**Background**
Fish farms must wash fouling off their cage nets every few weeks. Our customers, mostly single farms, work from small boats with a light davit and two crew. They need a tethered underwater robot that glides over the net and washes it with water jets, steered from the deck. We build to order, about 40 a year.

**Goals**
- Wash a lane at least 600 mm wide in one pass, with no unwashed strip.
- Stay on an upright net while all jets run.
- Show the pilot the net both ahead and astern.
- Float up slowly in seawater if power fails. It must also be trimmable for fresh water.
- Let the crew change nozzles and high-pressure seals on deck without opening the electronics.

**Constraints**
- Working depth 60 m; continuous immersion, IP68.
- At most 1450 x 1050 x 500 mm, not counting hose, umbilical and their end fittings and rigging; at most 125 kg in air.
- One hook lifts it; design load 1250 N.
- Deck supply: 400 V DC, 6.4 kW net of conversion losses, through a 22 mm umbilical, 100 m long, with a data pair.
- Deck pump: 200 bar at the robot, up to 140 L/min. The hose ends in a G1/2 male stud with a 60 degree cone.
- Nothing that touches the net may cut or snag twine or rope.
- Thruster openings guarded to ISO 13857. The jets must be dead whenever the robot is out of the water.
- Parts and labour below 35,000 euros each, with no more than 10,000 euros of dedicated tooling in all.

We have machining, sheet work, welding, printing and electronics assembly in house. Regular suppliers cover castings, mouldings, extrusions, rubber, foam, circuit boards, heat treatment and coatings.

**Design reasoning**

**1. What the jets demand**

Six 1.5 mm nozzles at 200 bar pass at most 127 L/min (six holes of 1.77 mm² at 200 m/s), which the pump can give. I estimate 64 N of push from each. Tilted 45 degrees, they push the robot off the net with 6 x 64 x 0.71 = 270 N. The thrusters must beat that continuously. The other loads are 1250 N on the hook and 6 bar of sea.

**2. Three discs for one lane**

One disc would need about 680 mm diameter for a 600 mm lane. At most a 489 mm disc fits between the mouths of the three vertical thruster ducts, so it would cover some of them. I use two 350 mm discs at y ±195 and a 220 mm disc ahead on the centreline. At the net the large discs' jets run on circles of 136 mm radius, so the lane is 2 x (195 + 136) = 662 mm. The small disc's 72 mm circle covers the 59 mm left open on each side of the middle.

The jets also turn the discs: two jets give 2 x 64 N x 0.58 x 0.125 m = 9 N m on a large disc and 4.4 N m on the small one. Electric drives would add three sealed motors for nothing. Water drag limits the speed, and the large discs turn opposite ways.

The discs are acetal, crowned 3 mm so that they bear near the hub, with 30 degree bevels that ride over ropes. Screw heads lie 5 mm deep. Acetal would creep under 200 bar, so a stainless steel spray bar inside each disc carries the channels.

**3. Holding on: three vertical thrusters**

One thruster with the same total flow area would need a 303 mm bore in the middle, where the electronics lie, and could not correct tilt. Three 175 mm ducts stand in a triangle. At equal thrust their centre lies at x 106, against x 94 for the jets' push, so the robot stays nearly level on the net.

Each is estimated at 160 N behind its guards, 480 N in all. Two more thrusters, toed out 15 degrees, drive and steer. There is no pure sideways thrust; the robot turns instead.

**4. One thruster, five times**

- *Torque.* The propeller is expected to take 3.5 N m at 1620 rpm, so 3.5 x (2000/1620)² = 5.3 N m at 2000 rpm. The motor gives 0.18 N m/A: 3.5 N m at 20 A and 5.5 N m at 31 A. It drives directly, because a reducer would add oil drag and another failure.
- *Voltage.* Back-EMF at 2000 rpm is 0.18 x 209 = 38 V, within a 50 V bus.
- *Thrust path.* I size the blades for 400 N. A pair of 12 x 28 mm angular-contact bearings takes thrust both ways, and an acetal spider with four struts passes it to the duct.
- *Depth.* An air-filled motor would put 6 bar on its shaft seal. I fill it with oil behind a diaphragm, with a 35 N spring on about 1590 mm². The seal then sees 0.22 bar in mid-stroke and 0.12 to 0.32 bar at the stroke's ends, at any depth.
- *Height.* The thruster is 280 mm long and stands within the 305 mm between its guards, so nothing protrudes.

**5. Water at 200 bar through a turning joint**

The shaft stands still and the housing turns with the disc. A bought carbide face seal holds the pressure, and weep holes lead its leakage out before it reaches the bearings. Two 20 x 47 mm angular-contact bearings carry about 20 MPa x 79 mm² = 1.6 kN of separating force.

Between housing and spray bar the pressure acts on a 14 mm spigot with 3.1 kN, or 1 kN for each of three M8 screws. Both halves of the seal come out from below, with the bearings left in place.

**6. Frame, buoyancy and lifting**

A welded aluminium frame needs fixtures, coating and more foam. Two routed PP plates, 60 and 30 mm thick, are lighter than water and take pockets and screw seats directly. Four PP uprights stand in 4 mm housings between them. Moulded floats would use up the tooling budget, so foam is milled or sawn into 25 blocks.

The hook pulls a retractable lug under a 316 beam of 20 x 25 mm. The beam presses up against the plate, which takes the lift. But the eye lies 31 mm from the beam's middle, so the beam tips on its edge, 10 mm out, and can load each of its two screws with 625 N x 21 / 10 = 1.3 kN. At its weakest section, through the side holes 11 mm from the middle, bending is 625 N x 197 mm over about 1730 mm³ = 71 MPa.

**7. Power, control and cables**

One aluminium pod, 160 mm across with an 8 mm wall, holds four converters, five drivers and the controller. At 6 bar its hoop stress is 0.6 x 80 / 8 = 6 MPa. The controller limits the bus to 128 A x 50 V = 6.4 kW. Three vertical thrusters at peak and two others at rated load draw 3 x 29 + 2 x 15 = 117 A.

Ten cables, the umbilical included, leave by wet-mate plugs, and five clips keep the lowest runs off the swivels and the surge ducts. The umbilical's pull goes through a cable grip to two pillars. A camera and two lamps look out of each end. Two depth sensors must agree before the pump is enabled.

**8. Guards**

- Top meshes: 20.2 mm openings, blades 247 mm behind; 120 mm is asked.
- Bottom meshes: 10 mm openings, blades 35 mm behind; 25 mm is asked. Wider openings would ask 80 mm, so this mesh is inspected.
- Stern grilles: 28 mm openings, blades 121 mm behind; 120 mm is asked.
- Flank grilles: 20 mm openings, blades just over 120 mm away round the ducts' ends; 120 mm is asked.

The holes for hose and umbilical are 64 mm wide, so that the umbilical's plug passes. ISO 13857 asks 850 mm behind such a hole, and the surge blades are less than 400 mm away. So a 4 mm PP collar, slotted toward the stern, is screwed over each hole. Its gaps are at most 18 mm, which ask 120 mm, and the blades are about 140 mm away.

Each stern grille ends 19 mm from its side upright. Such a gap asks 120 mm, and the blades are about 108 mm away. A PP strip on the upright narrows it to 5 mm, which asks 10 mm.

**Making, at 40 a year**

- *Plates, cover, straight uprights, discs, spiders, closing collars and strips:* routed or milled from sheet, with most holes drilled in jigs. The front upright is bent hot.
- *Ducts:* PVC pipe, sawn or turned, with cemented lugs and feet.
- *Motor bodies:* turned 6061, hard anodised, with zinc anodes.
- *Swivel parts:* turned 316. *Guards and bridges:* laser-cut.
- *Propellers:* printed PA12, since two hands would need two moulds.
- *Bought:* motor stators and rotors, bearings, seals, nozzles, hoses, connectors, converters, cameras, lamps, sensors.

**Assembly**

1. Build and oil-fill the motors; fit them in their ducts.
2. Build the swivels.
3. Wire the tray to its pod cap on the bench, slide both in and close the pod.
4. On the bottom plate mount two floats, swivels, valve block, hoses, pod, hoop, thrusters, pillars, uprights and closing strips; lay the cables and add the trim weights.
5. Fit beam, handles and most of the floats to the top plate and lower it over the pillars.
6. Add grilles, cover, meshes, fender, closing collars and rigging, then the discs. Trim in water.

Nozzles and face seals are changed from below. Pod and hoses need the top plate off, the price of a closed, smooth body.

**Check against the brief**

- *Lane 600 mm:* width met by geometry, 662 mm. *No unwashed strip:* not shown. The circles overlap by 13 mm, but the small disc runs 417 mm ahead, so 1.8 degrees of drift opens a strip. The drift in a current must be worked out, and the discs' sizes and places changed to suit.
- *Holding on:* 480 N against 270 N; thrust to be tested. On an upright net the high floats also turn the robot toward level; that moment must be worked out against the spare thrust.
- *View both ways:* met, one camera at each end.
- *Size:* met, 1275 x 947 x 431 mm over hoop, fender and hose stand.
- *Mass 125 kg:* not shown. I estimate 118 kg, too near the limit for an estimate; the first robot must be weighed.
- *Floating up:* to be tested. I estimate 118 kg built and 117 litres displaced, both rounded, with about 1.6 kg of reserve. The long hose and umbilical aren't in this; their weight in water must be worked out and floated off. At the full 125 kg it would sink and need more foam. Four trim weights come off for fresh water, leaving about 0.5 kg.
- *60 m, IP68:* to be pressure-tested.
- *Lifting 1250 N:* to be proof-tested. The beam bends at 71 MPa, but the lug's eye lies 31 mm to one side of it and twists it too, by 625 N x 31 mm over about 2200 mm³ = 9 MPa. The hold of its two screws, 1.3 kN each on 15 mm of M6 thread in PP, is still to be worked out.
- *Supply:* met, limited to 6.4 kW. *Water:* met, at most 127 L/min. *Hose:* thread and cone met, by a G1/2 swivel nut with a 60 degree nose; a flat floor would not seal on the stud's cone. The seal is to be tested at 200 bar, because a leak at that joint robs the jets of pressure and can pierce skin: with the robot afloat, the pump can run while the joint stands out of the water. So it also needs a sleeve that catches such a jet, which isn't in the model yet.
- *No snagging:* bevelled discs and sunk heads; to be tested on a net.
- *Guards:* met at meshes, closing collars and closing strips. Open at the grilles: the 1 mm or so to spare at stern and flanks can be lost to tolerances of sheet, plates and ducts. These must be added up, and the surge ducts moved if need be.
- *Jets dead in air:* interlock to be tested.
- *Deck service:* missed. Nozzles and face seals come out with the pod shut, but nobody may reach under 118 kg on a hook. The robot needs a deck stand that bears under the bottom plate, clear of the discs. Its height, its bearing places and its lashing have to be worked out; its hold on a rolling boat has to be tested, and it takes up deck room.
- *Cost and tooling:* not costed; to be priced before release. Routed plates, pipe ducts, cut foam and printed propellers serve them.

Known trade-offs: thrust astern is less than ahead, because the jets meet the flank grilles at a slant. All five thrusters cannot run at peak together.

I haven't yet drawn the deck stand and the hose joint's sleeve: the model below is without them. I won't release the robot before both are in, for people's safety.

design.py (build123d, millimetres) builds the pieces and their assembly, and ends with product, the parts list, where each made piece names the folder of its shop programs. Its other words: bodies: what moves as one, the first standing still; joins: how the copies of a body hold; joints: a tree, each at 0 in the pose drawn; holds_by: the pair that keeps a setting, or hand, or load; stops: copies that meet at the end of a range; followers: pushed along until they touch; cables: drawn only; order: each copy with the way it comes from, and how far; show: about six seconds of the product at work; yearly: how many are made in a year; spec: the ratings, loads, sizes and flows of such a product; drives: what moves each axis; balances: it walks, flies, swims or balances. Part 1 of 4:

FILE: design.py
"""Gliding net-cleaning robot: five thrusters between two plastic plates, and three jet-driven washing discs under them."""

import functools
import math

from build123d import *


# ---- Threads: pitch, tap drill, clearance hole, head diameter and socket of ISO 4762
PITCH = {3: 0.5, 4: 0.7, 5: 0.8, 6: 1, 8: 1.25, 12: 1.75}
TAP_DRILL = {3: 2.5, 4: 3.3, 5: 4.2, 6: 5, 8: 6.8, 12: 10.2}
CLEAR = {3: 3.4, 4: 4.5, 5: 5.5, 6: 6.6, 8: 9}
HEAD = {3: 5.5, 4: 7, 5: 8.5, 6: 10, 8: 13}
SOCKET = {3: 2.5, 4: 3, 5: 4, 6: 5, 8: 6}
COUNTERBORE, WASHER_T = {4: 8, 5: 10, 6: 12.5}, 1.6
SUNK_HEAD = 2.24  # ISO 10642 head, in diameters
G38, G38_PITCH, G38_DRILL = 16.66, 1.337, 15.25  # ISO 228 G3/8
G12, G12_PITCH, G12_DRILL = 20.96, 1.814, 19  # ISO 228 G1/2
CONE_MOUTH, CONE_SLOPE = {G38: 13.8, G12: 17.5}, math.tan(math.radians(30))  # ISO 8434-6, the 60 degree seats of hose unions
INSERT_L, INSERT_HOLE = {5: 9.5, 6: 12.7}, {5: 6.4, 6: 8}  # knurled heat-set inserts
BUSHES = {4: (6.5, 0.75, 8, 5.8), 5: (8, 1, 10, 7.2)}  # self-tapping inserts for all that is opened often: outer thread, its pitch, length, hole
SPIGOT_PLAY = 0.03  # off the radius of every sealed spigot
PRESS = 0.004  # on the radius: ISO 286 k5 journals and M6 seats, all with a shoulder behind the ring
SLIP, BOND = 0.005, 0.025  # on the radius: where a ring floats, and where a part is bonded
CORD, CORD_DEPTH, CORD_WIDTH = 2, 1.5, 2.8  # small O-rings and their grooves

# ---- Plates
DISC_T = 28
BOTTOM_Z, BOTTOM_T = 32, 30
DECK_Z = BOTTOM_Z + BOTTOM_T
CEILING_Z, TOP_T = 290, 60
TOP_Z = CEILING_Z + TOP_T
TAIL_X = -513
PLATE_CORNERS = [(485, 87, 610), (421, 311, 375), (105, 508, 555), (-378, 405, 60), (-378, 238, 70), (TAIL_X, 112, 110)]  # left half: x, y, radius
OUTER_ROUND, INNER_ROUND = 10, 3
GROOVE, LEAD_IN = 4, 2  # depth of the housings for uprights, pillars and ducts, and the chamfer that guides these in
POCKET, FLOAT_POCKET = 30, 40  # depths under the top plate: seats of ducts and beam, pockets of the floats
PLAY = 0.4  # round whatever sits in a routed pocket
TOP_SINK, BOTTOM_SINK = 10, 8  # counterbores of the frame screws
DUCTS = [(305, -200, 90, 180), (305, 200, -90, 180), (-292, 0, 0, -38)]  # x, y, the way that the lugs point and the way that the cable leaves
DUCT_BORE, DUCT_OD = 175, 180  # DIN 4740 PVC duct, 180 x 2.5
RIM_D, RIM_T, RIM_SCREW_R, RIM_SCREWS, RIM_RECESS, RIM_ROUND = 204, 6, 96, 8, 6.5, 3
MESH_T, MESH_PITCH, MESH_WEB = 1.5, 22, 1.8  # the blades run 247 under these openings, and ISO 13857 asks 120
INTAKE_PITCH, INTAKE_WEB = 11.2, 1.2  # underneath: the blades run 35 over 10 mm openings, and ISO 13857 asks 25
FEED_HOLES, FEED_D, FEED_ROUND = [(-150, -124), (-150, 124)], 64, 6  # umbilical and hose bear on the rounded mouths
FEED_COLLARS, FEED_SCREWS = [(-150, -121), (-150, 128)], [(x, y) for x in (-34, 34) for y in (-38, 38)]  # they close the holes round umbilical and hose: gaps of 18 at most, and ISO 13857 asks 120
FEED_CORNERS = [(42, 46, 8), (-42, 46, 8), (-42, 14, 2), (6, 14, 13)]  # left half, with its slot open aft
CLOSER_T, CLOSER_TAP = 4, 14  # of these collars, and of the strips beside the stern grilles
PORT, PORT_D = (-65, 0), 50
ROPE_HOLE, ROPE_HOLE_D = (-448, 0), 30
VENTS, VENT_D = [(-156, -56), (-156, 56)], 8

# ---- Inspection cover, lifting beam and lug
COVER_X, COVER_L, COVER_W, COVER_R, COVER_T, COVER_LIP = 78, 218, 400, 20, 30, 20
HATCH_L, HATCH_W, HATCH_R = 190, 372, 45
COVER_SCREWS = [(x, y) for x in (-96, 96) for y in (-184, 184)]
COVER_BEAM_SCREWS, COVER_SINK = [(0, -112), (0, 112)], 7
SLOT_X, SLOT_L, SLOT_W, SLOT_LEAD = -9, 72, 7, 3
COVER_VENT = (-38, -27)  # an air hole beside the slot
BEAM_W, BEAM_H, BEAM_L, BEAM_SCREW_Y = 20, 25, 460, 216
LUG_W, LUG_T, LUG_HEAD, LUG_LIFT, LUG_FOOT = 66, 6, COVER_T, 28, 9
LUG_EYE, LUG_HOLE = (-31, -12), 12  # at the slot's rear end, toward the centre of gravity; it takes the pin of a 1 t shackle
LUG_NOTCH, LUG_NOTCH_Z, LUG_MOUTH = 14, -12, 8
GUIDE_L, GUIDE_W, GUIDE_H, GUIDE_SLIT, GUIDE_SCREWS, GUIDE_TAP = 24, 36, 24, LUG_T + 0.4, [(-11, -19), (11, -19)], 13  # from the beam's top
DETENT_X, DETENT_Z, DETENT_D = 17, -7.5, 2.5  # the ball holds the 2 N lug with 8 N, stowed and raised
PLUNGER_L, PLUNGER_BALL, PLUNGER_STROKE = 14, 3.5, 1

# ---- Uprights and grilles
WALL = 20
WALL_Z, WALL_H = DECK_Z - GROOVE, CEILING_Z - DECK_Z + 2 * GROOVE
DOWEL_D, DOWEL_IN, WALL_HOLE_DEPTH = 10.2, 25, 38  # cross dowels
FRONT_X, FRONT_FLAT, FRONT_R, FRONT_SWEEP = 458, 70, 330, 58  # middle of the wall
FRONT_SCREW_ANGLES = (51, 54.7)
NOTCH_ANGLES = (4, 27.5)  # the hoop's feet pass here
SIDE_AT, SIDE_TURN, SIDE_L, SIDE_SCREW = (-283, 405), 12, 120, 25
CLOSER_X, CLOSER_FORE, CLOSER_W, CLOSER_SCREWS = -50, 12, 36, [(-90, 0), (0, 0), (90, 0)]  # a strip runs 14 past each side upright, and leaves 5 to the stern grille
REAR_X, REAR_L, REAR_SCREW = -490, 180, 72
GRILLE_T, GRILLE_HOLE = 2, 20
GRILLE_SEAT, GRILLE_SEAT_W, GRILLE_PAST = 14, 40, 3.6  # the grilles are screwed into open rebates, and come off from outside
GRILLE_H, GRILLE_SCREW_Z = CEILING_Z - DECK_Z + 2 * GRILLE_SEAT - 1, (CEILING_Z - DECK_Z + GRILLE_SEAT) / 2
FLANK_CENTRE, FLANK_R, FLANK_MID, FLANK_SWEEP = (-27, -128), 580, 82.7, 51.4
FLANK_PITCH, FLANK_COLUMNS, FLANK_ROWS, FLANK_SCREW_ANGLES = 24, 21, 9, (-23, 0, 23)
STERN_AT, STERN_LEG, STERN_WING, STERN_BEND, STERN_R, STERN_T = (-360, 228), 150, 172, 45, 5, 4
STERN_PITCH, STERN_HOLE, STERN_CORNER, STERN_COLUMNS, STERN_ROWS = 32, 28, 2, 4, 7  # 4 x 4 bars; so many columns to each side of the one in the bend
STERN_SCREW_RUNS = (22, 130, -150)  # from the bend, along leg and wing
PILLARS, PILLAR_D, PILLAR_SPIGOT = [(-455, -80), (-455, 80)], 25, 16
ANODE_D, ANODE_H, ANODE_STUD_TAP, PILLAR_FLAT, PILLAR_ANODE_Z = 22, 10, 6.5, 11, 100  # each motor and each pillar has an anode of its own

# ---- Cameras and lamps
CAMERA_Z, CAMERA_D, CAMERA_L, CAMERA_HOLE, CAMERA_SCREW = 236, 50, 44, 42, 33
LAMP_Y, LAMP_Z, LAMP_D, LAMP_L, LAMP_HOLE, LAMP_SCREW = 42, 172, 40, 40, 36, 27
OPTIC_FLANGE, OPTIC_NIPPLE, CAMERA_PROUD = 6, 10, 17

# ---- Hoop, fender, handles, hose stand
HOOP_T, HOOP_ROUND, HOOP_BOLTS = 25, 6, [(x, s * y) for x, y in ((408, 115), (408, 150)) for s in (-1, 1)]
HOOP_CORNERS = [(706, 135, 174), (406, 214, 8), (400, 165, 60), (378, 135, 20), (378, 99, 10), (462, 99, 10), (462, 167, 25), (674, 110, 142)]
FENDER_L, FENDER_W, FENDER_T, FENDER_R, FENDER_Z, FENDER_ROUND, FENDER_SCREW, FENDER_SEAT = 56, 124, 38, 30, 300, 6, 24, 22
HANDLE_X, HANDLE_Y, HANDLE_W, HANDLE_H, HANDLE_T, HANDLE_END, HANDLE_SCREW = -318, 128, 26, 22, 7, 6, 88
HANDLE_GRIP, HANDLE_NUT_D = 18, 22  # the handles are bolted through this much of the top plate, to nuts in counterbores
HANDLE_CORNERS = [(32, HANDLE_H, 70), (76, HANDLE_END, 30), (98, HANDLE_END, 2), (98, 0, 0), (70, 0, 0), (29, HANDLE_H - HANDLE_T, 60)]
STAND_L, STRAP_W, STRAP_T, STRAP_DROP = 34, 24, 1.5, 22

# ---- Floats and trim weights
# With oil and cables, 118 kg displace 117 litres: it floats level with 1.6 kg in reserve in seawater, and the four weights come off for fresh water. It hangs from its lug within 10 degrees.
FLOAT_T, SIDE_FLOAT_T, FLOAT_HOLE, FLOAT_R, FLOAT_WASHER, FLOAT_WAY = 104, 74, 8.5, 15, 4, 32
FLOAT_TOP = CEILING_Z + FLOAT_POCKET
FLOAT_Z, SIDE_FLOAT_Z = FLOAT_TOP - FLOAT_T, FLOAT_TOP - SIDE_FLOAT_T
SIDE_FLOAT_CORNERS = [(-75, 244, 15), (205, 244, 15), (270, 305, 15), (270, 344, 15), (111, 442, 500), (-75, 428, 15)]  # it roofs the way from the flank grille to the surge duct
SIDE_FLOAT_SCREWS = [(-30, 350), (170, 335)]
BLOCK_FLOATS = {  # size, middles, screws
    "Middle float": ((134, 156, FLOAT_T), [(-104, 0), (267, 0)], [(33, -46), (33, 46)]),
    "Tail float": ((202, 74, FLOAT_T), [(-289, -135), (-289, 135)], [(-36, 0), (36, 0)]),
    "Shoulder float": ((84, 96, FLOAT_T), [(396, -78), (396, 78)], [(0, -22), (0, 22)]),
    "Corner float": ((258, 188, 54), [(-211, -274), (-211, 274)], [(0, -72), (0, 72)]),
}
NUT_RELIEF, NUT_RELIEF_DEPTH = (HANDLE_X + HANDLE_SCREW - BLOCK_FLOATS["Tail float"][1][0][0], 0), 12  # in each tail float, for its handle's front nut
DEEP_FLOATS = {  # glued under the floats above, clear of the surge jets: corners, top, height, and the ways to the screws above
    "Flank float": ([(196, 220), (204, 220), (238, 276), (300, 300), (296, 328), (196, 301)], SIDE_FLOAT_Z, 190, []),
    "Bow float": ([(200, 18), (343, 18), (343, 78), (271, 78), (271, 100), (200, 168)], FLOAT_Z, 160, [(300, 46)]),
    "Cheek float": ([(347, 73), (444, 73), (436, 140), (412, 200), (385, 140), (347, 108)], FLOAT_Z, 120, [(396, 100)]),
    "Stern float": ([(-394, 40), (-336, 98), (-168, 98), (-168, 186), (-235, 183), (-394, 143)], FLOAT_Z, 144, [(-325, 135), (-253, 135)]),
    "Keel float": ([(-120, -20), (-80, -76), (-34, -76), (-34, 76), (-80, 76), (-120, 20)], FLOAT_Z, 122, [(-71, -46), (-71, 46)]),
}
DECK_FLOAT, DECK_FLOATS, DECK_FLOAT_SCREWS = (162, 176, 24), [(111, -256), (111, 256)], [(-50, 0), (50, 0)]  # the floor of that way
COVER_FLOAT, COVER_FLOATS, COVER_FLOAT_SCREWS = (78, 136, 54), [(x, y) for x in (-51, 51) for y in (-100, 100)], [(0, -50), (0, 50)]  # they lift out with the cover
TRIM, TRIM_R, TRIM_ANGLES, TRIM_SCREWS = (35, 186, 10), 540, (69, 91), [(0, -80), (0, 80)]  # four seats on the deck, just behind the flank grilles; each takes up to two weights

# ---- Thruster, along its own z from the housing's rear face toward the propeller
THRUSTER_Z = 254  # the vertical motors hang propeller down
SURGE_X, SURGE_Y, SURGE_Z = -42, 332, 176  # the blades run over 120 behind the stern and flank grilles' holes, ISO 13857
SURGE_TOE = 15  # each mouth looks out through its flank grille, past pod, floats and front upright
MOTOR_R, HOUSING_L, MOUTH_R, NOSE_SPIGOT_R = 38, 120, 30.5, 18
STATOR_R, STATOR_BORE_R, STACK_Z, STACK_L, WINDING, AIR_GAP = 30, 21, 16, 70, 6, 0.6
PAIR_Z, PAIR = 96, (12, 28, 8)  # 7001
TAIL_BEARING, WET_BEARING = (10, 26, 8), (10, 19, 5)  # 6000, 6800
NUT_Z, TAIL_FLOAT = PAIR_Z + 2 * PAIR[2], 1
SEAL_Z, SEAT_Z, SEAT_END, SEAT_R = 120, 135, 142, 10.5
CUP_T, CUP_SQUEEZE = 1.75, 0.25  # the seat's rubber cup
BELLOWS_GRIP = 0.01  # the seal head's rubber bellows is drawn as it sits, already stretched
NOSE_END, NOSE_SCREW_R, NOSE_SEAT_Z, NOSE_CORD_Z = 151, 28, 127, 116.2
CAP_L, CAP_SPIGOT, CAP_FLAT, CAP_SCREW_R, CAP_CORD_Z, CHAMBER_R = 46, 8, 34, 34, 3.8, 24
GLAND, CAP_GLAND_Z, CAP_PLUG_Z, LEAD_HOLE_R, LEAD_HOLE_D, CAP_ANODE_FLAT = 16, -16, -36, 19, 8, 36
DIAPHRAGM_R, DIAPHRAGM_T, DIAPHRAGM_SEAT, DIAPHRAGM_WALL, FOLD_Z = 29, 2, 1.6, 0.6, -4  # the compensator is drawn as filled, in the middle of its stroke; z from the cap's end
DOME_L, DOME_FLANGE, DOME_FLOOR, DOME_VENT_R, DOME_VENT_D = 26, 6, -21, 14.5, 3
PISTON_R, PISTON_TOP, PISTON_STROKE, SKIRT_R, SPRING_GUIDE_R, STEM_R, STEM_TAP = 21, 2.4, 6, 18.5, 9.3, 7, 10  # it gives 9.5 cm3 outward and 6 cm3 inward; the oil grows 5 cm3 over 50 K
SPRING_D, SPRING_WIRE, SPRING_L, SPRING_FREE = 23, 1.8, 20, 33  # 35 N keep the oil 0.22 bar over the sea: 0.12 and 0.32 at the stroke's ends
SHAFT_R, ROTOR_SEAT_R, SHAFT_END, PIN_D = 5, 8, 200, 4
DRIVE_HEX, DRIVE_L, HUB_PLAY = 24, 9, 0.3  # the hub sits on a pinned steel hexagon, which takes its thrust with 1.2 MPa and its torque with 7 MPa
HUB_Z, HUB_L, HUB_R, HUB_TIP_R, PROP_D, PROP_PITCH, BLADES = 152, 34, 22, 17, 170, 150, 3
BLADE_EDGE, BLADE_FILLET, BLADE_SECTIONS = 1.2, 3, [(10, 24, 17), (38, 46, 10.5), (62, 58, 6), (88, 68, 3)]  # radius, chord, thickness: 9 MPa in the root at 400 N
PIN_Z, SPINNER_Z, SPINNER_L = HUB_Z + DRIVE_L / 2, HUB_Z + HUB_L + HUB_PLAY, 22
SPINNER_SEAT, END_WASHER_D, END_WASHER_T = SHAFT_END - SPINNER_Z, 15, 2  # the screw clamps its washer on the shaft's end, and no plastic
HUB_CORD, HUB_CORD_R, HUB_CORD_DEPTH = 3, 9, 2.1  # an O-ring under the spinner keeps the hub on its seat
COLLAR_Z, COLLAR_L, COLLAR_R, COLLAR_SCREW_Z = 92, 28, 44, 106
STRUT_T, STRUT_ROUND, STRUT_TAP, STRUT_ANGLES = 10, 4, 17, (45, 135, 225, 315)
DUCT_LUG_SCREWS, DUCT_LUG_W, DUCT_LUG_T, DUCT_CABLE_D = [(111, -21), (111, 21)], 60, 16, 28
NOZZLE_START, NOZZLE_END, NOZZLE_R = 72, 216, 98
FOOT_W, FOOT_T, CEMENT, FOOT_SCREWS = 76, 25, 0.05, [(y, z) for y in (-28, 28) for z in (124, 180)]
ROTOR_END = STACK_Z + STACK_L + 2

# Turned outlines: (radius, z) or (radius, z, chamfer), with z rising
HOUSING_OUT = [(MOTOR_R, 0, 0.5), (MOTOR_R, HOUSING_L, 0.5)]
HOUSING_IN = [(MOUTH_R, 0, 0.6), (MOUTH_R, 11), (STATOR_R + BOND, 12), (STATOR_R + BOND, STACK_Z + STACK_L), (28.5, STACK_Z + STACK_L), (28.5, PAIR_Z - 2.5), (12, PAIR_Z - 2.5),
              (12, PAIR_Z), (PAIR[1] / 2 - PRESS, PAIR_Z), (PAIR[1] / 2 - PRESS, NUT_Z - 0.3, 0.4), (NOSE_SPIGOT_R, NUT_Z - 0.3), (NOSE_SPIGOT_R, HOUSING_L, 0.8)]
NOSE_OUT = [(NOSE_SPIGOT_R - SPIGOT_PLAY, NUT_Z, 0.6), (NOSE_SPIGOT_R - SPIGOT_PLAY, HOUSING_L), (MOTOR_R, HOUSING_L, 0.5), (MOTOR_R, NOSE_SEAT_Z + 1), (HUB_R, NOSE_END)]
NOSE_IN = [(12, NUT_Z, 0.3), (12, SEAT_Z - 1), (SEAT_R, SEAT_Z), (SEAT_R, SEAT_END), (8, SEAT_END), (8, NOSE_END - WET_BEARING[2]),
           (WET_BEARING[1] / 2 + BOND, NOSE_END - WET_BEARING[2]), (WET_BEARING[1] / 2 + BOND, NOSE_END, 0.4)]
CAP_OUT = [(MOTOR_R, -CAP_L, 0.5), (MOTOR_R, 0, 0.5), (MOUTH_R - SPIGOT_PLAY, 0), (MOUTH_R - SPIGOT_PLAY, CAP_SPIGOT, 0.8)]
CAP_IN = [(DIAPHRAGM_R + 0.5, -CAP_L), (DIAPHRAGM_R + 0.5, DIAPHRAGM_SEAT - CAP_L), (CHAMBER_R, DIAPHRAGM_SEAT - CAP_L, 0.5), (CHAMBER_R, -6), (11, -6),
          (11, -TAIL_FLOAT), (TAIL_BEARING[1] / 2 + 2 * SLIP, -TAIL_FLOAT), (TAIL_BEARING[1] / 2 + 2 * SLIP, CAP_SPIGOT, 0.4)]
DOME_OUT = [(18, -DOME_L), (24, 1.5 - DOME_L), (28, 6 - DOME_L), (29.5, 11 - DOME_L), (29.5, -DOME_FLANGE), (MOTOR_R, -DOME_FLANGE, 0.5), (MOTOR_R, 0, 0.5)]
DOME_IN = [(STEM_R + 0.2, -DOME_L), (STEM_R + 0.2, DOME_FLOOR), (PISTON_R + 0.5, DOME_FLOOR), (CHAMBER_R, DOME_FLOOR + 3), (CHAMBER_R, 0, 0.5)]
SKIRT_Z = DOME_FLOOR + PISTON_STROKE
PISTON_OUT = [(STEM_R, -DOME_L, 0.8), (STEM_R, SKIRT_Z), (PISTON_R, SKIRT_Z, 0.5), (PISTON_R, PISTON_TOP, 1)]
SHAFT_RELIEF = (5.3, NUT_Z - 1.5, NUT_Z + 0.5)  # grooves: root radius, from, to
SHAFT_OUT = [(SHAFT_R + PRESS, -1, 0.5), (SHAFT_R + PRESS, TAIL_BEARING[2]), (7, TAIL_BEARING[2]), (7, 12), (ROTOR_SEAT_R, 13.5), (ROTOR_SEAT_R, ROTOR_END), (10, ROTOR_END), (10, ROTOR_END + 4), (8, ROTOR_END + 4),
             (8, PAIR_Z), (PAIR[0] / 2 + PRESS, PAIR_Z), (PAIR[0] / 2 + PRESS, SHAFT_RELIEF[1]), (PAIR[0] / 2, SHAFT_RELIEF[2]), (PAIR[0] / 2, SEAL_Z, 0.5), (SHAFT_R - SLIP, SEAL_Z), (SHAFT_R - SLIP, SHAFT_END, 0.5)]
SPINNER_OUT = [(HUB_TIP_R, 0), (HUB_TIP_R, 5), (16, 11), (13.5, 17), (10, SPINNER_L)]
SPINNER_IN = [(HUB_CORD_R, 0), (HUB_CORD_R, HUB_CORD_DEPTH), (SHAFT_R + 0.1, HUB_CORD_DEPTH), (SHAFT_R + 0.1, SPINNER_SEAT), (END_WASHER_D / 2 + 0.5, SPINNER_SEAT), (END_WASHER_D / 2 + 0.5, SPINNER_L)]
DRIVE_OUT = [(14, 0, 1), (14, DRIVE_L, 1)]
DRIVE_IN = [(SHAFT_R + 2 * SLIP, 0, 0.4), (SHAFT_R + 2 * SLIP, DRIVE_L, 0.4)]
NOZZLE_OUT = [(NOZZLE_R, NOZZLE_START, 2), (NOZZLE_R, 192), (DUCT_BORE / 2 + 2.5, NOZZLE_END)]
NOZZLE_IN = [(94, NOZZLE_START), (90, NOZZLE_START + 3), (88.3, NOZZLE_START + 7), (DUCT_BORE / 2, COLLAR_Z + 1), (DUCT_BORE / 2, NOZZLE_END, 0.5)]
NOSE_GROOVE = (NOSE_SPIGOT_R - CORD_DEPTH, NOSE_CORD_Z - CORD_WIDTH / 2, NOSE_CORD_Z + CORD_WIDTH / 2)
CAP_GROOVE = (MOUTH_R - CORD_DEPTH, CAP_CORD_Z - CORD_WIDTH / 2, CAP_CORD_Z + CORD_WIDTH / 2)

# ---- Swivel, along z from the disc's upper face, and discs
SWIVELS = [(-45, -195), (-45, 195), (372, 0)]
SWIVEL_HOLE, SWIVEL_R, SWIVEL_FLANGE_R, SWIVEL_L, SWIVEL_MOUTH_R = 84, 34, 38, 74, 24
SWIVEL_BEARING, SWIVEL_BEARING_Z, SPACER_L = (20, 47, 14), 30, 8  # a matched pair of 7204 B, back to back: its load centres lie 50 apart
STACK_TOP = SWIVEL_BEARING_Z + 2 * SWIVEL_BEARING[2] + SPACER_L
DISC_SPIGOT_R, DISC_SPIGOT_L, DISC_SCREW_R, DISC_CORD_Z = 7, 6.5, 30, -2.8
LID_T, LID_SCREW_R, LID_CORD_Z = 8, 29, 70
SEAL_GAP = 0.2  # between the shaft and what turns round it
NECK_R, TRACK_R, WATER_BORE, BRIDGE_SEAT, STUD_Z, STUD_END = 7.5, 12.5, 8, 90, 107, 121
CARTRIDGE_R, CARTRIDGE_Z, CARTRIDGE_FLANGE_R, CARTRIDGE_PIN, CARTRIDGE_PIN_D, FACE_R, FACE_Z = 7, 4, 11, (9, 0), 2, 5, 13  # a carbide face seal holds the 200 bar
FACE_SEAT_R, FACE_SEAT_THREAD, FACE_SEAT_L, FACE_SEAT_KEY = 7, 10, 8, 6  # its seat is screwed into the shaft, M10 x 1, by the hexagon of its bore
SEAT_CORD, SEAT_CORD_R, SEAT_CORD_DEPTH, SEAT_TAP = 1.5, 6.15, 2, 10
CARRIER_R, CARRIER_T, CARRIER_SUNK, CARRIER_CORD_R, CARRIER_SCREWS, CARRIER_TAP = 22, 6, 0.2, 6.5, [(0, -16.5), (0, 16.5)], 8  # both halves come out from below, with the bearings left in place
LEAK_Z, WEEP_Z, WEEP_D, NECK_Z, NUT_ROOM_Z = 11, 12.6, 3, 16, 22  # what passes the faces leaves by two weep holes, below the bearings' own seal
CARRIER_OUT = [(DISC_SPIGOT_R - SPIGOT_PLAY, -DISC_SPIGOT_L, 0.8), (DISC_SPIGOT_R - SPIGOT_PLAY, CARRIER_SUNK), (CARRIER_R - SPIGOT_PLAY, CARRIER_SUNK, 0.3), (CARRIER_R - SPIGOT_PLAY, CARRIER_T, 0.6)]
CARRIER_IN = [(WATER_BORE / 2, -DISC_SPIGOT_L), (WATER_BORE / 2, CARTRIDGE_Z - CORD_DEPTH), (CARRIER_CORD_R, CARTRIDGE_Z - CORD_DEPTH), (CARRIER_CORD_R, CARTRIDGE_Z),
              (CARTRIDGE_FLANGE_R + SPIGOT_PLAY, CARTRIDGE_Z), (CARTRIDGE_FLANGE_R + SPIGOT_PLAY, CARRIER_T, 0.3)]
SWIVEL_OUT = [(SWIVEL_FLANGE_R, 0, 0.5), (SWIVEL_FLANGE_R, 19), (SWIVEL_R, 23), (SWIVEL_R, SWIVEL_L, 0.5)]
SWIVEL_IN = [(CARRIER_R, 0, 0.5), (CARRIER_R, CARRIER_T), (NECK_R + SEAL_GAP, CARRIER_T), (NECK_R + SEAL_GAP, NUT_ROOM_Z, 0.8),
             (20, NUT_ROOM_Z), (20, SWIVEL_BEARING_Z), (SWIVEL_BEARING[1] / 2 - PRESS, SWIVEL_BEARING_Z), (SWIVEL_BEARING[1] / 2 - PRESS, STACK_TOP - 1.5),
             (SWIVEL_MOUTH_R, STACK_TOP - 0.5), (SWIVEL_MOUTH_R, SWIVEL_L, 0.8)]
LID_OUT = [(SWIVEL_MOUTH_R - SPIGOT_PLAY, STACK_TOP, 0.6), (SWIVEL_MOUTH_R - SPIGOT_PLAY, SWIVEL_L), (SWIVEL_R, SWIVEL_L, 0.5), (SWIVEL_R, SWIVEL_L + LID_T, 0.5)]
LID_IN = [(20, STACK_TOP), (20, STACK_TOP + 1.5), (TRACK_R + SEAL_GAP, STACK_TOP + 1.5, 0.8), (TRACK_R + SEAL_GAP, SWIVEL_L + LID_T, 0.3)]
WATER_SHAFT_RELIEFS = [(9.3, SWIVEL_BEARING_Z - 0.5, SWIVEL_BEARING_Z + 1.5), (7.3, STUD_Z, STUD_Z + 3)]
WATER_SHAFT_OUT = [(NECK_R, NECK_Z, 0.5), (NECK_R, NUT_ROOM_Z + 1), (10, NUT_ROOM_Z + 1, 0.7), (10, WATER_SHAFT_RELIEFS[0][1]), (10 + PRESS, WATER_SHAFT_RELIEFS[0][2]), (10 + PRESS, STACK_TOP), (TRACK_R, STACK_TOP), (TRACK_R, BRIDGE_SEAT, 1),
                   (10, BRIDGE_SEAT), (10, STUD_Z, 1), (G38 / 2, STUD_Z), (G38 / 2, STUD_END, 1)]
WATER_SHAFT_IN = [(SEAT_CORD_R, NECK_Z, 0.2), (SEAT_CORD_R, NECK_Z + SEAT_CORD_DEPTH), (FACE_SEAT_THREAD / 2, NECK_Z + SEAT_CORD_DEPTH), (FACE_SEAT_THREAD / 2, NECK_Z + SEAT_TAP),
                  (4.5, NECK_Z + SEAT_TAP), (4.5, NECK_Z + SEAT_TAP + 3), (WATER_BORE / 2, NECK_Z + SEAT_TAP + 3.3),
                  (WATER_BORE / 2, STUD_END - (CONE_MOUTH[G38] - WATER_BORE) / 2 / CONE_SLOPE), (CONE_MOUTH[G38] / 2, STUD_END)]
SPACERS = {"Bearing spacer": (10.05, 13), "Outer spacer": (20.5, 23.45)}  # radii; ground to one length, so that the nut gives the pair its preload
DISC_GROOVE = (DISC_SPIGOT_R - CORD_DEPTH, DISC_CORD_Z - CORD_WIDTH / 2, DISC_CORD_Z + CORD_WIDTH / 2)
LID_GROOVE = (SWIVEL_MOUTH_R - CORD_DEPTH, LID_CORD_Z - CORD_WIDTH / 2, LID_CORD_Z + CORD_WIDTH / 2)
NECK_SEAL, TRACK_SEAL = (NECK_R + 2.45, 17.5, 19.7), (TRACK_R + 3.75, 75, 78.2)  # ISO 7425-2 grooves for slipper seals
BRIDGE_T, BRIDGE_W, BRIDGE_R, BRIDGE_IN, BRIDGE_END, BRIDGE_HOLE, SHAFT_FLATS, BRIDGE_SUNK = 6, 50, 12, 46, 88, 20.6, 17.5, 1
BRIDGE_H = DISC_T + BRIDGE_SEAT - DECK_Z
BRIDGE_SCREWS = [(x, y) for x in (-14, 14) for y in (-76, 76)]
LARGE_DISC_D, SMALL_DISC_D, DISC_TOP_ROUND = 350, 220, 3
DISC_HUB_R, DISC_CROWN, BEVEL_H, BEVEL_ANGLE = 42, 3, 18, 30  # crowned, to bear on the net near its hub; the bevel rides over ropes
BEVEL_W = (BEVEL_H - DISC_CROWN) / math.tan(math.radians(BEVEL_ANGLE))
DISC_SINK, DISC_SINK_D, DISC_SINK_ROUND = 5, 20.5, 1.5  # the screws lie deep in the hub, behind rounded mouths: only acetal meets net and deck
BAR_W, BAR_H, BAR_INSET, BAR_PLAY = 20, 20, 32, 0.2  # the steel spray bar lies in its disc, and bears the pressure
CHANNEL_Z, CHANNEL_D, CHANNEL_END, WELL_DEPTH = DISC_T - BAR_H / 2, 11, 4, 11
PLUG_D, PLUG_L, PLUG_TAP = 12, 10, 11.5
JET_INSET, JET_TILT, JET_SKEW = 50, 45, 55  # from the rim; from the disc's axis; from the radius
JET_D, JET_SEAT, JET_L, JET_ENTRY, JET_BORE, JET_WAY = 6, 11.5, 6, 6, 1.5, 10
JET_HEAD, JET_HEAD_L, JET_SPOT, CONE = 8.5, 3, 9, 1 / math.tan(math.radians(59))  # the nozzle's head seats in a drill's cone

# ---- Water circuit
BLOCK_X, BLOCK_Y0, BLOCK_Y1, BLOCK_W, BLOCK_H = -140, -37, HANDLE_Y + 28, 40, 40
INLET_Y, OUTLET_Y, PORT_DEPTH, PORT_THREAD = HANDLE_Y, 19, 18, 13
SPOT_D, SPOT_DEPTH = {G38: 26, G12: 32}, 1  # ISO 1179-1 spot faces
GALLERY_D, GALLERY_L, GALLERY_Z, GALLERY_PLUG, GALLERY_TAP = 14.5, 170, 21, 16, 15
BLOCK_SCREWS = [(x, y) for x in (-14, 14) for y in (-28, 140)]
NIPPLE_THREAD, INLET_L = 11, 19
OUTLET_L = DISC_T + STUD_END - (DECK_Z + BLOCK_H - SPOT_DEPTH)  # the side outlets end level with the swivels' studs
NIPPLE_TOP = DECK_Z + BLOCK_H - SPOT_DEPTH + INLET_L
BRANCH_D, BRANCH_BORE, BRANCH_Z, BRANCH_BEND, BRANCH_BOW, ELBOW_R = 17, 9, 186, 90, 15, 20
FRONT_HOSE_BENDS = [(190, DECK_Z + GALLERY_Z), (272, BRANCH_Z)]
UNION_L, UNION_GRIP, UNION_NOSE, FERRULE_L = 17, 9, 3.5, 30
STUB_D, STUB_BORE, STUB_KNEE_Z, STUB_SLOPE, STUB_RUN, STUB_KICK, STUB_TIP, STUB_BEND = 26, 12, 346, 25.5, 282, 8, 80, 90

# ---- Control pod
POD_X, POD_Y, POD_Z, POD_R, POD_BORE_R, POD_SEAT_R, TUBE_L = 90, 40, 174, 80, 72, 72.5, 360
POD_FLANGE, POD_SPIGOT, POD_ROOM_R, POD_SCREW_R, POD_CORD = 14, 28, 64, 76.25, 3
POD_WASHER_T, POD_SPOT_D, POD_SPOT = 0.5, 9, 0.3  # the screws' seats are cut after anodising, and serrated washers bite into them
TUBE_OUT = [(POD_R, -TUBE_L / 2, 0.5), (POD_R, TUBE_L / 2, 0.5)]
TUBE_END_IN = [(POD_BORE_R, TUBE_L / 2 - POD_SPIGOT - 3), (POD_SEAT_R, TUBE_L / 2 - POD_SPIGOT - 2), (POD_SEAT_R, TUBE_L / 2 - 1.5), (POD_SEAT_R + 0.6, TUBE_L / 2)]
POD_CAP_OUT = [(POD_SEAT_R - 0.05, -POD_SPIGOT, 1), (POD_SEAT_R - 0.05, 0), (POD_R, 0, 0.5), (POD_R, POD_FLANGE, 0.3)]
POD_CAP_IN = [(POD_ROOM_R, -POD_SPIGOT, 0.5), (POD_ROOM_R, 0)]
POD_GROOVES = [(70, -8, -4), (70, -14.5, -10.5)]
CONNECTORS = {  # wet-mate pairs: the socket's stud, hexagon and threaded nose; the plug's sleeve and length
    "Motor": (16, 24, 20, 26, 60), "Signal": (12, 17, 14, 19, 46), "Umbilical": (40, 45, 32, 38, 64)}
CONNECTOR_STUD, CONNECTOR_HEX, CONNECTOR_FACE, CONNECTOR_SLEEVE, CONNECTOR_R = 12, 8, 22, (10, 32), 51
MOTOR_ANGLES, SIGNAL_ANGLES = (19, 345, 311, 243, 277), (52, 80, 212, 186)  # in the thrusters' order; camera and lamps, front and rear
BOOT_ANGLE, BOOT_Z, BOOT_D, BOOT_L = 150, 49, 30, 55  # the umbilical leaves its plug at a right angle
BOOT_STUD, BOOT_HOLE, BOOT_NUT = 22, 40.2, (46, 5)  # its keyed socket is turned to that angle in a plain IEC 62444 hole, and held by a lock nut inside
SENSOR_AT, SECOND_SENSOR_AT, VENT_AT, ANODE_AT, ANODE_TAP = (-35, 35), (-42, 28), (35, 35), (0, -30), 8  # a depth sensor in each cap
CAP_EARTH, TRAY_EARTH, EARTH_TAP, TAG_T = (-15, 38), (61, -141), 7, 0.8
PROBE_Y, PROBE = 138, (8, 14, 4)
TRAY_T, TRAY_W, TRAY_KEY = 12, 141.6, 3
STRIP_T, STRIP_L = 1.5, 280  # soft strips on the tray's edges lead its heat into the tube
TRAY_END, TRAY_SHOULDER, NOTCH_END = TUBE_L / 2 - POD_SPIGOT + TRAY_KEY - 0.3, -147.5, -133
TONGUE_X, TONGUE_END, TONGUE_SCREW_Z, TONGUE_SUNK = (54, 63.7), -165, -21.5, 0.3  # two tongues are screwed into the gland cap, so that both slide in wired
REBATE_X, REBATE_W, REBATE_L, REBATE_DEPTH = 52, 22, 284, 4  # room for the leads under the drivers
BOARD_T, BOARD_R, BOARD_HOLE, PAD_T, PAD_L = 1.6, 2, 3.2, 0.5, 80
DRIVER_L, DRIVER_W, DRIVER_YS, DRIVER_SCREWS = 120, 54, [-104 + 56 * k for k in range(5)], [(x, y) for x in (-36, 36) for y in (-22.5, 22.5)]
CONTROLLER_L, CONTROLLER_W, CONTROLLER_Y, CONTROLLER_SCREWS, STANDOFF = 108, 70, 111, [(x, y) for x in (-49, 49) for y in (-30, 30)], 6
SUPPLY_PLUG, MOTOR_TERMINAL, HALL_PLUG, CAN_PLUGS = (-53, -12), (53, 0), (-12, 22.6), [(-45.5, 20), (-54.5, 20)]  # on a driver
CONTROLLER_PLUGS = {"supply": (24, -28), "lamps 1": (-46, 0), "lamps 2": (46, 0), "CAN": (-24, -29), "modem": (-20, 29), "depth 1": (24, 29), "depth 2": (36, 29), "leak": (-47, 16)}
CONVERTER, CONVERTER_YS, MODULE_SCREWS = (111, 35.5, 9.4), [-112 + 38 * k for k in range(4)], [(-51, 0), (51, 0)]
POST_XS, POST_D, POST_H, POST_TAP = (26, 40), 8, 5, 6  # a converter's minus and plus terminals
BUS_W, BUS_T, BUS_ENDS, BUS_TAPS = 10, 4, (-130, 20), sorted([y - 10 for y in CONVERTER_YS[::3]] + [y + 10 for y in CONVERTER_YS])
FUSE, FUSE_X, FUSE_Z = (11, 16, 19), 12.5, -6  # a holder hangs beside each tap of the plus bar
MODEM, MODEM_Y = (111, 44, 20), 48
CLAMP_Y, CLAMP_T, CLAMP_HALF, CLAMP_R, CLAMP_EAR, CLAMP_GAP, CLAMP_SCREW = 112, 20, 104, 92, 16, 1, 96
BUFFER_D, BUFFER_H, BUFFER_X = 20, 20, 66
SADDLE_H = POD_Z - DECK_Z - BUFFER_H

# ---- Umbilical and rigging
UMBILICAL_D, MOTOR_CABLE_D, SIGNAL_CABLE_D, LOOM_D, LEAD_D = 22, 10, 6, 6, 3.6
SIGNAL_LANE, FRONT_LANE = 14, 184  # x of the cables' ways behind and before the pod; none runs under a saddle or the front hose
CLIPS = [(-230, -125, 180), (-350, -125, 180), (SIGNAL_LANE, -165, 90)]  # x, y and turn; they keep the cables off the swivels and out of the surge ducts
SADDLE_CLIP_Z = -26  # one more on the rear end of each saddle, from the pod's axis
CLIP_D, CLIP_T, CLIP_W, CLIP_SCREW, CLIP_TAP = 12.5, 1.5, 10, 13, 11
EYE_OUTER, EYE_WIRE = 36, 8  # DIN 580 M8
GRIP_AT, GRIP_RISE, GRIP_L, GRIP_MESH = (-660, 0, 462), 13, 380, 28
SHACKLE_WIRE, SHACKLE_R, SHACKLE_L, GRIP_WIRE = 6, 10, 30, 4

LOW = (Align.CENTER, Align.CENTER, Align.MIN)
HIGH = (Align.CENTER, Align.CENTER, Align.MAX)


# ---- Sketches, places and holes that several pieces share
def polar(r, angle):
    return r * math.cos(math.radians(angle)), r * math.sin(math.radians(angle))


def ring_of(r, count, first=45):
    return [polar(r, first + 360 / count * k) for k in range(count)]


def facing(origin, z_dir, x_dir=None):
    return Location(Plane(origin=origin, z_dir=z_dir, x_dir=x_dir))


def up(z):
    return Location((0, 0, z))


def down(z):
    return Location((0, 0, z), (180, 0, 0))


def at_z(points, z):
    return [Location((x, y, z)) for x, y, *_ in points]


def under_z(points, z):
    return [Location((x, y, z), (180, 0, 0)) for x, y, *_ in points]


def both_sides(corners):
    return corners + [(x, -y, r) for x, y, r in reversed(corners)]


def outline(corners):
    """A polygon whose corners (x, y, radius) are rounded."""
    with BuildSketch(mode=Mode.PRIVATE) as sketch:
        with BuildLine():
            Polyline(*[c[:2] for c in corners], close=True)
        make_face()
        for x, y, r in corners:
            if r:
                fillet(sketch.vertices().sort_by_distance((x, y, 0))[0], r)
    face = sketch.face()
    return face if face.normal_at().Z > 0 else -face


def broken(points):
    """A closed outline with each chamfer turned into its two corners."""
    out = []
    for before, here, after in zip(points[-1:] + points, points, points[1:] + points[:1]):
        for other in (before, after) if len(here) > 2 else ():
            share = here[2] / math.dist(here[:2], other[:2])
            out.append((here[0] + (other[0] - here[0]) * share, here[1] + (other[1] - here[1]) * share))
        out += [here] * (len(here) == 2)
    return out


def half_section(outside, inside=None, grooves=()):
    """Half the section of a turned piece, in the XZ plane. A groove is (root radius, from, to)."""
    inside = inside or [(0, outside[0][1]), (0, outside[-1][1])]
    with BuildSketch(mode=Mode.PRIVATE) as sketch:
        Polygon(*broken(outside + inside[::-1]), align=None)
        for root, low, high, *inner in grooves:
            with Locations((root, low)):
                Rectangle(5, high - low, align=(Align.MAX if inner else Align.MIN, Align.MIN), mode=Mode.SUBTRACT)
    return Plane.XZ * sketch.face()


def drilled(d, depth, point=118):
    """The room that a twist drill leaves, down from z = 0; depth is that of its full diameter."""
    tip = d / 2 / math.tan(math.radians(point / 2))
    return Solid.revolve(Face(Wire.make_polygon([(0, 0, 0), (d / 2, 0, 0), (d / 2, 0, -depth), (0, 0, -depth - tip)])), 360, Axis.Z)


def bores(places, d, depth, above=0):
    """Flat-bottomed or through holes, down each place's z."""
    with Locations(*[p * Location((0, 0, above)) for p in places]):
        Cylinder(d / 2, depth + above, align=HIGH, mode=Mode.SUBTRACT)


def blind(places, d, depth, point=118):
    with Locations(*places):
        add(drilled(d, depth, point), mode=Mode.SUBTRACT)


def tap_drill_depth(size, depth):
    return depth + 3 * PITCH[size]


def tapped(places, size, depth, above=0):
    """Blind threads, drawn at their major diameter, over the rest of the tap drill's hole."""
    bores(places, size, depth, above)
    blind(places, TAP_DRILL[size], tap_drill_depth(size, depth))


def bush_holes(places, size):
    blind(places, BUSHES[size][3], BUSH_DEPTH[size])


def counterbored(places, size, sink, through):
    bores(places, CLEAR[size], through)
    bores(places, COUNTERBORE[size], sink)


def countersunk(places, size, through, sunk=0):
    bores(places, CLEAR[size], through)
    with Locations(*places):
        Cone(size / 2, SUNK_HEAD * size / 2 + sunk, (SUNK_HEAD - 1) * size / 2 + sunk, align=HIGH, mode=Mode.SUBTRACT)


def rim_edges(part, end):
    return part.faces().filter_by(Plane.XY).sort_by(Axis.Z)[end].outer_wire().edges()


def front_wall_place(angle, side):
    """On the middle of the front upright's curved wing, z looking outward."""
    x, y = polar(FRONT_R, angle)
    return facing((FRONT_X - FRONT_R + x, side * (FRONT_FLAT + y), 0), (x, side * y, 0), (0, 0, 1))


def front_wall_line(past=0):
    with BuildLine(mode=Mode.PRIVATE) as line:
        wing = CenterArc((FRONT_X - FRONT_R, FRONT_FLAT), FRONT_R, 0, FRONT_SWEEP + past)
        mirror(wing, Plane.XZ)
        Line((FRONT_X, -FRONT_FLAT), (FRONT_X, FRONT_FLAT))
    return line.wire()


def front_wall_plan(thickness, past=0):
    with BuildSketch(mode=Mode.PRIVATE) as plan:
        trace(front_wall_line(past), thickness)
    return plan.sketch


SIDE_PLACES = [Location((SIDE_AT[0], s * SIDE_AT[1], 0), (0, 0, s * SIDE_TURN)) for s in (-1, 1)]
REAR_PLACE = Location((REAR_X, 0, 0), (0, 0, 90))
FRONT_DOWELS = [front_wall_place(a, s) for s in (-1, 1) for a in FRONT_SCREW_ANGLES]
WALL_DOWELS = FRONT_DOWELS + [p * facing((s * x, 0, 0), (0, 1, 0), (0, 0, 1)) for p, x in zip(SIDE_PLACES + [REAR_PLACE], (SIDE_SCREW, SIDE_SCREW, REAR_SCREW)) for s in (-1, 1)]
WALL_SCREWS = [(p.position.X, p.position.Y) for p in WALL_DOWELS]
RIM_SCREW_SPOTS = [(x + u, y + v) for x, y, *_ in DUCTS for u, v in ring_of(RIM_SCREW_R, RIM_SCREWS, 0)]
RISER_PLACES = [facing((x, y, THRUSTER_Z), (0, 0, -1), (*polar(1, turn), 0)) for x, y, _, turn in DUCTS]
LUG_PLACES = [Location((x, y, THRUSTER_Z), (0, 0, turn)) for x, y, turn, _ in DUCTS]
SURGE_PLACES = [facing((SURGE_X, s * SURGE_Y, SURGE_Z), (*polar(-1, s * SURGE_TOE), 0), (0, 0, -1)) for s in (-1, 1)]
THRUSTERS = RISER_PLACES + [p * Rotation(0, 0, s * 90) for p, s in zip(SURGE_PLACES, (-1, 1))]  # the surge motors' cables leave inboard
LUG_SCREWS = [tuple((p * Location((x, y, 0))).position)[:2] for p in LUG_PLACES for x, y in DUCT_LUG_SCREWS]
SURGE_SCREWS = [tuple((p * Location((0, y, z))).position)[:2] for p in SURGE_PLACES for y, z in FOOT_SCREWS]
BRIDGE_SCREW_SPOTS = [(x + u, y + v) for x, y in SWIVELS for u, v in BRIDGE_SCREWS]
BLOCK_SCREW_SPOTS = [(BLOCK_X + x, y) for x, y in BLOCK_SCREWS]
CLIP_PLACES = [Location((x, y, DECK_Z), (0, 0, turn)) for x, y, turn in CLIPS]
CLIP_SCREWS = [tuple((p * Location((0, CLIP_SCREW, 0))).position)[:2] for p in CLIP_PLACES]
CLAMPS = [(POD_X, POD_Y - CLAMP_Y), (POD_X, POD_Y + CLAMP_Y)]
BUFFERS = [(x + u, y) for x, y in CLAMPS for u in (-BUFFER_X, BUFFER_X)]
SADDLE_CLIP = facing((-CLAMP_HALF, 0, SADDLE_CLIP_Z), (-1, 0, 0), (0, 1, 0))
SADDLE_CLIPS = [p * SADDLE_CLIP for p in at_z(CLAMPS, POD_Z)]
TRIM_PLACES = [Location((FLANK_CENTRE[0], s * FLANK_CENTRE[1], DECK_Z), (0, 0, s * a)) * Location((TRIM_R, 0, 0)) for s in (-1, 1) for a in TRIM_ANGLES]
TRIM_SPOTS = [tuple((p * screw).position)[:2] for p in TRIM_PLACES for screw in at_z(TRIM_SCREWS, 0)]
DECK_FLOAT_SPOTS = [(x + u, y + v) for x, y in DECK_FLOATS for u, v in DECK_FLOAT_SCREWS]
FLOAT_SCREWS = [(x, s * y, SIDE_FLOAT_Z) for s in (-1, 1) for x, y in SIDE_FLOAT_SCREWS] + [(x + u, y + v, FLOAT_TOP - size[2]) for size, middles, screws in BLOCK_FLOATS.values() for x, y in middles for u, v in screws]
COVER_FLOAT_SPOTS = [(x + u, y + v) for x, y in COVER_FLOATS for u, v in COVER_FLOAT_SCREWS]
BEAM_SCREWS = [(COVER_X, s * BEAM_SCREW_Y) for s in (-1, 1)]
HATCH_SCREWS = [(COVER_X + x, y) for x, y in COVER_SCREWS]
HANDLE_SCREWS = [(HANDLE_X + x, y) for y in (-HANDLE_Y, HANDLE_Y) for x in (-HANDLE_SCREW, HANDLE_SCREW)]
FENDER_SCREWS = [facing((TAIL_X, s * FENDER_SCREW, FENDER_Z + FENDER_T / 2), (-1, 0, 0)) for s in (-1, 1)]
CAMERA_SCREWS = [(s * CAMERA_SCREW, CAMERA_Z) for s in (-1, 1)]
LAMP_SCREWS = [(y, LAMP_Z + s * LAMP_SCREW) for y in (-LAMP_Y, LAMP_Y) for s in (-1, 1)]
WINDOWS = [(0, CAMERA_Z, CAMERA_HOLE), (-LAMP_Y, LAMP_Z, LAMP_HOLE), (LAMP_Y, LAMP_Z, LAMP_HOLE)]
STERN_TIP = polar(STERN_WING, -90 - STERN_BEND)
MID_Z = (DECK_Z + CEILING_Z) / 2
CLOSERS = [p * facing((CLOSER_X, -s * WALL / 2, MID_Z), (0, -s, 0), (0, 0, s)) for p, s in zip(SIDE_PLACES, (-1, 1))]  # on the inner faces, y looking aft
FEED_SPOTS = [(x + u, y + v) for x, y in FEED_COLLARS for u, v in FEED_SCREWS]
FLANK_PLACES, STERN_PLACES = ([Location((0, 0, MID_Z), (flip, 0, 0)) * p for flip in (180, 0)] for p in (Location((*FLANK_CENTRE, 0), (0, 0, FLANK_MID)), Location((*STERN_AT, 0))))

FLANK_SCREWS = [facing((*polar(FLANK_R + GRILLE_T / 2, a), s * GRILLE_SCREW_Z), (*polar(1, a), 0)) for a in FLANK_SCREW_ANGLES for s in (-1, 1)]
STERN_SCREWS = [Rotation(0, 0, -STERN_BEND * (run < 0)) * facing((-STERN_T / 2, run, s * GRILLE_SCREW_Z), (-1, 0, 0)) for run in STERN_SCREW_RUNS for s in (-1, 1)]
GRILLE_SCREWS = [p * screw for places, screws in ((FLANK_PLACES, FLANK_SCREWS), (STERN_PLACES, STERN_SCREWS)) for p in places for screw in screws]
GRILLE_BUSHES = [p * up(-GRILLE_T if k < 2 * len(FLANK_SCREWS) else -STERN_T) for k, p in enumerate(GRILLE_SCREWS)]
TOP_GRILLE_BUSHES = [up(-CEILING_Z) * p for p in GRILLE_BUSHES if p.position.Z > MID_Z]
BOTTOM_GRILLE_BUSHES = [up(-BOTTOM_Z) * p for p in GRILLE_BUSHES if p.position.Z < MID_Z]
TOP_BUSHES, BOTTOM_BUSHES = at_z(RIM_SCREW_SPOTS, TOP_T - RIM_RECESS) + TOP_GRILLE_BUSHES, under_z(RIM_SCREW_SPOTS, RIM_RECESS) + BOTTOM_GRILLE_BUSHES
HATCH_BUSHES, TRIM_BUSHES = at_z(HATCH_SCREWS, TOP_T - COVER_LIP), at_z(TRIM_SPOTS, BOTTOM_T)
BUSH_DEPTH, FLOAT_TAP, BEAM_TAP, FENDER_TAP = {4: 12, 5: 24}, 13.5, 17, 20  # depths of the inserts' holes and the threads in the plates


def upright_housings():
    """Plan of the shallow housings in which the four uprights stand; each runs on past its upright's square corners."""
    with BuildSketch(mode=Mode.PRIVATE) as plan:
        add(front_wall_plan(WALL + 2 * PLAY, 0.6))
        with Locations(*SIDE_PLACES):
            Rectangle(SIDE_L + 7, WALL + 2 * PLAY)
        with Locations(REAR_PLACE):
            Rectangle(REAR_L + 7, WALL + 2 * PLAY)
        fillet([v for v in plan.vertices() if abs(v.Y) > FRONT_FLAT + 1], 3.1)
    return plan.sketch


def flank_line(out, past):
    """The left flank grille's line, moved outward and run on past both ends."""
    sweep = FLANK_SWEEP + 2 * math.degrees(past / FLANK_R)
    with BuildLine(mode=Mode.PRIVATE) as line:
        CenterArc(FLANK_CENTRE, FLANK_R + out, FLANK_MID - sweep / 2, sweep)
    return line.wire()


def stern_line(out, past):
    """The ends and the corner of the left stern grille's line, moved and run on likewise."""
    tip = Vector(-out, -STERN_WING - past).rotate(Axis.Z, -STERN_BEND)
    return [(STERN_AT[0] + x, STERN_AT[1] + y) for x, y in ((-out, STERN_LEG + past), (-out, out * math.tan(math.radians(STERN_BEND / 2))), (tip.X, tip.Y))]


@functools.cache
def grille_seats():
    """Plan of the four rebates, which are open to the plates' edge."""
    corner, back = 3.1, -GRILLE_T / 2
    with BuildSketch(mode=Mode.PRIVATE) as plan:
        trace(flank_line(back + GRILLE_SEAT_W / 2, GRILLE_PAST), GRILLE_SEAT_W)
        fillet(plan.vertices(), corner)
        points = stern_line(-STERN_T / 2, GRILLE_PAST)
        points += [(x - GRILLE_SEAT_W, y) for x, y in points[::-1]]  # a stern grille comes off straight aft
        add(outline([(*p, r) for p, r in zip(points, 2 * (corner, STERN_R + STERN_T, corner))]))
        mirror(about=Plane.XZ)
    return plan.sketch


def mouths(part, end):
    """The edges of all pockets in a part's lowest or highest face."""
    return [edge for wire in part.faces().filter_by(Plane.XY).sort_by(Axis.Z)[end].inner_wires() for edge in wire.edges()]


def side_float_plan(side, play=0):
    plan = outline([(x, side * y, r) for x, y, r in SIDE_FLOAT_CORNERS])
    return Face(plan.outer_wire().offset_2d(play)) if play else plan


def float_pockets():
    with BuildSketch(mode=Mode.PRIVATE) as plan:
        for side in (-1, 1):
            add(side_float_plan(side, 2 * PLAY))
        for (length, width, _), middles, _ in BLOCK_FLOATS.values():
            with Locations(*middles):
                RectangleRounded(length + 4 * PLAY, width + 4 * PLAY, FLOAT_R)
    return plan.sketch


# ---- Frame
def make_top_plate():
    with BuildPart() as plate:
        extrude(outline(both_sides(PLATE_CORNERS)), TOP_T)
        fillet(rim_edges(plate, -1), OUTER_ROUND)
        fillet(rim_edges(plate, 0), INNER_ROUND)
        bores(at_z(FEED_HOLES, TOP_T), FEED_D, TOP_T)
        fillet(mouths(plate, -1), FEED_ROUND)
        extrude(upright_housings(), GROOVE, dir=(0, 0, 1), mode=Mode.SUBTRACT)
        bores(under_z(DUCTS, 0), DUCT_OD + 2 * PLAY, POCKET)
        chamfer(mouths(plate, 0), LEAD_IN)
        extrude(grille_seats(), GRILLE_SEAT, dir=(0, 0, 1), mode=Mode.SUBTRACT)
        bores(at_z(DUCTS, TOP_T), DUCT_BORE, TOP_T)
        bores(at_z(DUCTS, TOP_T), RIM_D + 2 * PLAY, RIM_RECESS)
        for spots, d in (([PORT], PORT_D), ([ROPE_HOLE], ROPE_HOLE_D), (VENTS, VENT_D), (PILLARS, PILLAR_SPIGOT + 2 * PLAY), (HANDLE_SCREWS, CLEAR[6])):
            bores(at_z(spots, TOP_T), d, TOP_T)
        with Locations(*at_z(PILLARS, 0)):  # the pillars enter first, and guide the plate down
            Cone(PILLAR_SPIGOT / 2 + PLAY + 1, PILLAR_SPIGOT / 2 + PLAY, 1, align=LOW, mode=Mode.SUBTRACT)
        bores(under_z(HANDLE_SCREWS, 0), HANDLE_NUT_D, TOP_T - HANDLE_GRIP)
        with BuildSketch(Location((COVER_X, 0, TOP_T))):  # rebate of the cover
            RectangleRounded(COVER_L + 4 * PLAY, COVER_W + 4 * PLAY, COVER_R + 2 * PLAY)
        extrude(amount=-COVER_LIP, mode=Mode.SUBTRACT)
        with BuildSketch(Location((COVER_X, 0, 0))):
            RectangleRounded(HATCH_L, HATCH_W, HATCH_R)
        extrude(amount=TOP_T, mode=Mode.SUBTRACT)
        extrude(float_pockets(), FLOAT_POCKET, dir=(0, 0, 1), mode=Mode.SUBTRACT)
        with BuildSketch(Location((COVER_X, 0, 0))):  # channel of the lifting beam
            RectangleRounded(BEAM_W + 2 * PLAY, BEAM_L + 14, 6.5)
        extrude(amount=POCKET, mode=Mode.SUBTRACT)
        counterbored(at_z(WALL_SCREWS + LUG_SCREWS, TOP_T), 6, TOP_SINK + WASHER_T, TOP_T)
        bush_holes(TOP_BUSHES, 4)
        bush_holes(HATCH_BUSHES, 5)
        tapped(under_z(FLOAT_SCREWS, FLOAT_POCKET), 6, FLOAT_TAP)
        tapped(under_z(BEAM_SCREWS, POCKET), 6, BEAM_TAP)
        tapped([Location((0, 0, -CEILING_Z)) * p for p in FENDER_SCREWS], 6, FENDER_TAP)
        tapped(at_z(FEED_SPOTS, TOP_T), 4, CLOSER_TAP)
    return plate.part


def make_bottom_plate():
    with BuildPart() as plate:
        extrude(outline(both_sides(PLATE_CORNERS)), BOTTOM_T)
        fillet(rim_edges(plate, 0), OUTER_ROUND)
        fillet(rim_edges(plate, -1), INNER_ROUND)
        extrude(up(BOTTOM_T) * upright_housings(), GROOVE, dir=(0, 0, -1), mode=Mode.SUBTRACT)
        bores(at_z(DUCTS, BOTTOM_T), DUCT_OD + 2 * PLAY, GROOVE)
        chamfer(mouths(plate, -1), LEAD_IN)
        extrude(up(BOTTOM_T) * grille_seats(), GRILLE_SEAT, dir=(0, 0, -1), mode=Mode.SUBTRACT)
        bores(under_z(DUCTS, 0), DUCT_BORE, BOTTOM_T)
        bores(under_z(DUCTS, 0), RIM_D + 2 * PLAY, RIM_RECESS)
        bores(at_z(PILLARS, BOTTOM_T), PILLAR_SPIGOT + 2 * PLAY, GROOVE + PLAY)
        bores(under_z(SWIVELS, 0), SWIVEL_HOLE, BOTTOM_T)
        counterbored(under_z(WALL_SCREWS, 0), 6, BOTTOM_SINK + WASHER_T, BOTTOM_T)
        countersunk(under_z(LUG_SCREWS + SURGE_SCREWS + BLOCK_SCREW_SPOTS + BUFFERS, 0), 6, BOTTOM_T)
        countersunk(under_z(BRIDGE_SCREW_SPOTS, 0), 6, BOTTOM_T, BRIDGE_SUNK)
        countersunk(under_z(PILLARS + HOOP_BOLTS, 0), 8, BOTTOM_T)
        bush_holes(BOTTOM_BUSHES, 4)
        bush_holes(TRIM_BUSHES, 5)
        tapped(at_z(CLIP_SCREWS, BOTTOM_T), 4, CLIP_TAP)
        tapped(at_z(DECK_FLOAT_SPOTS, BOTTOM_T), 6, FLOAT_TAP)
    return plate.part
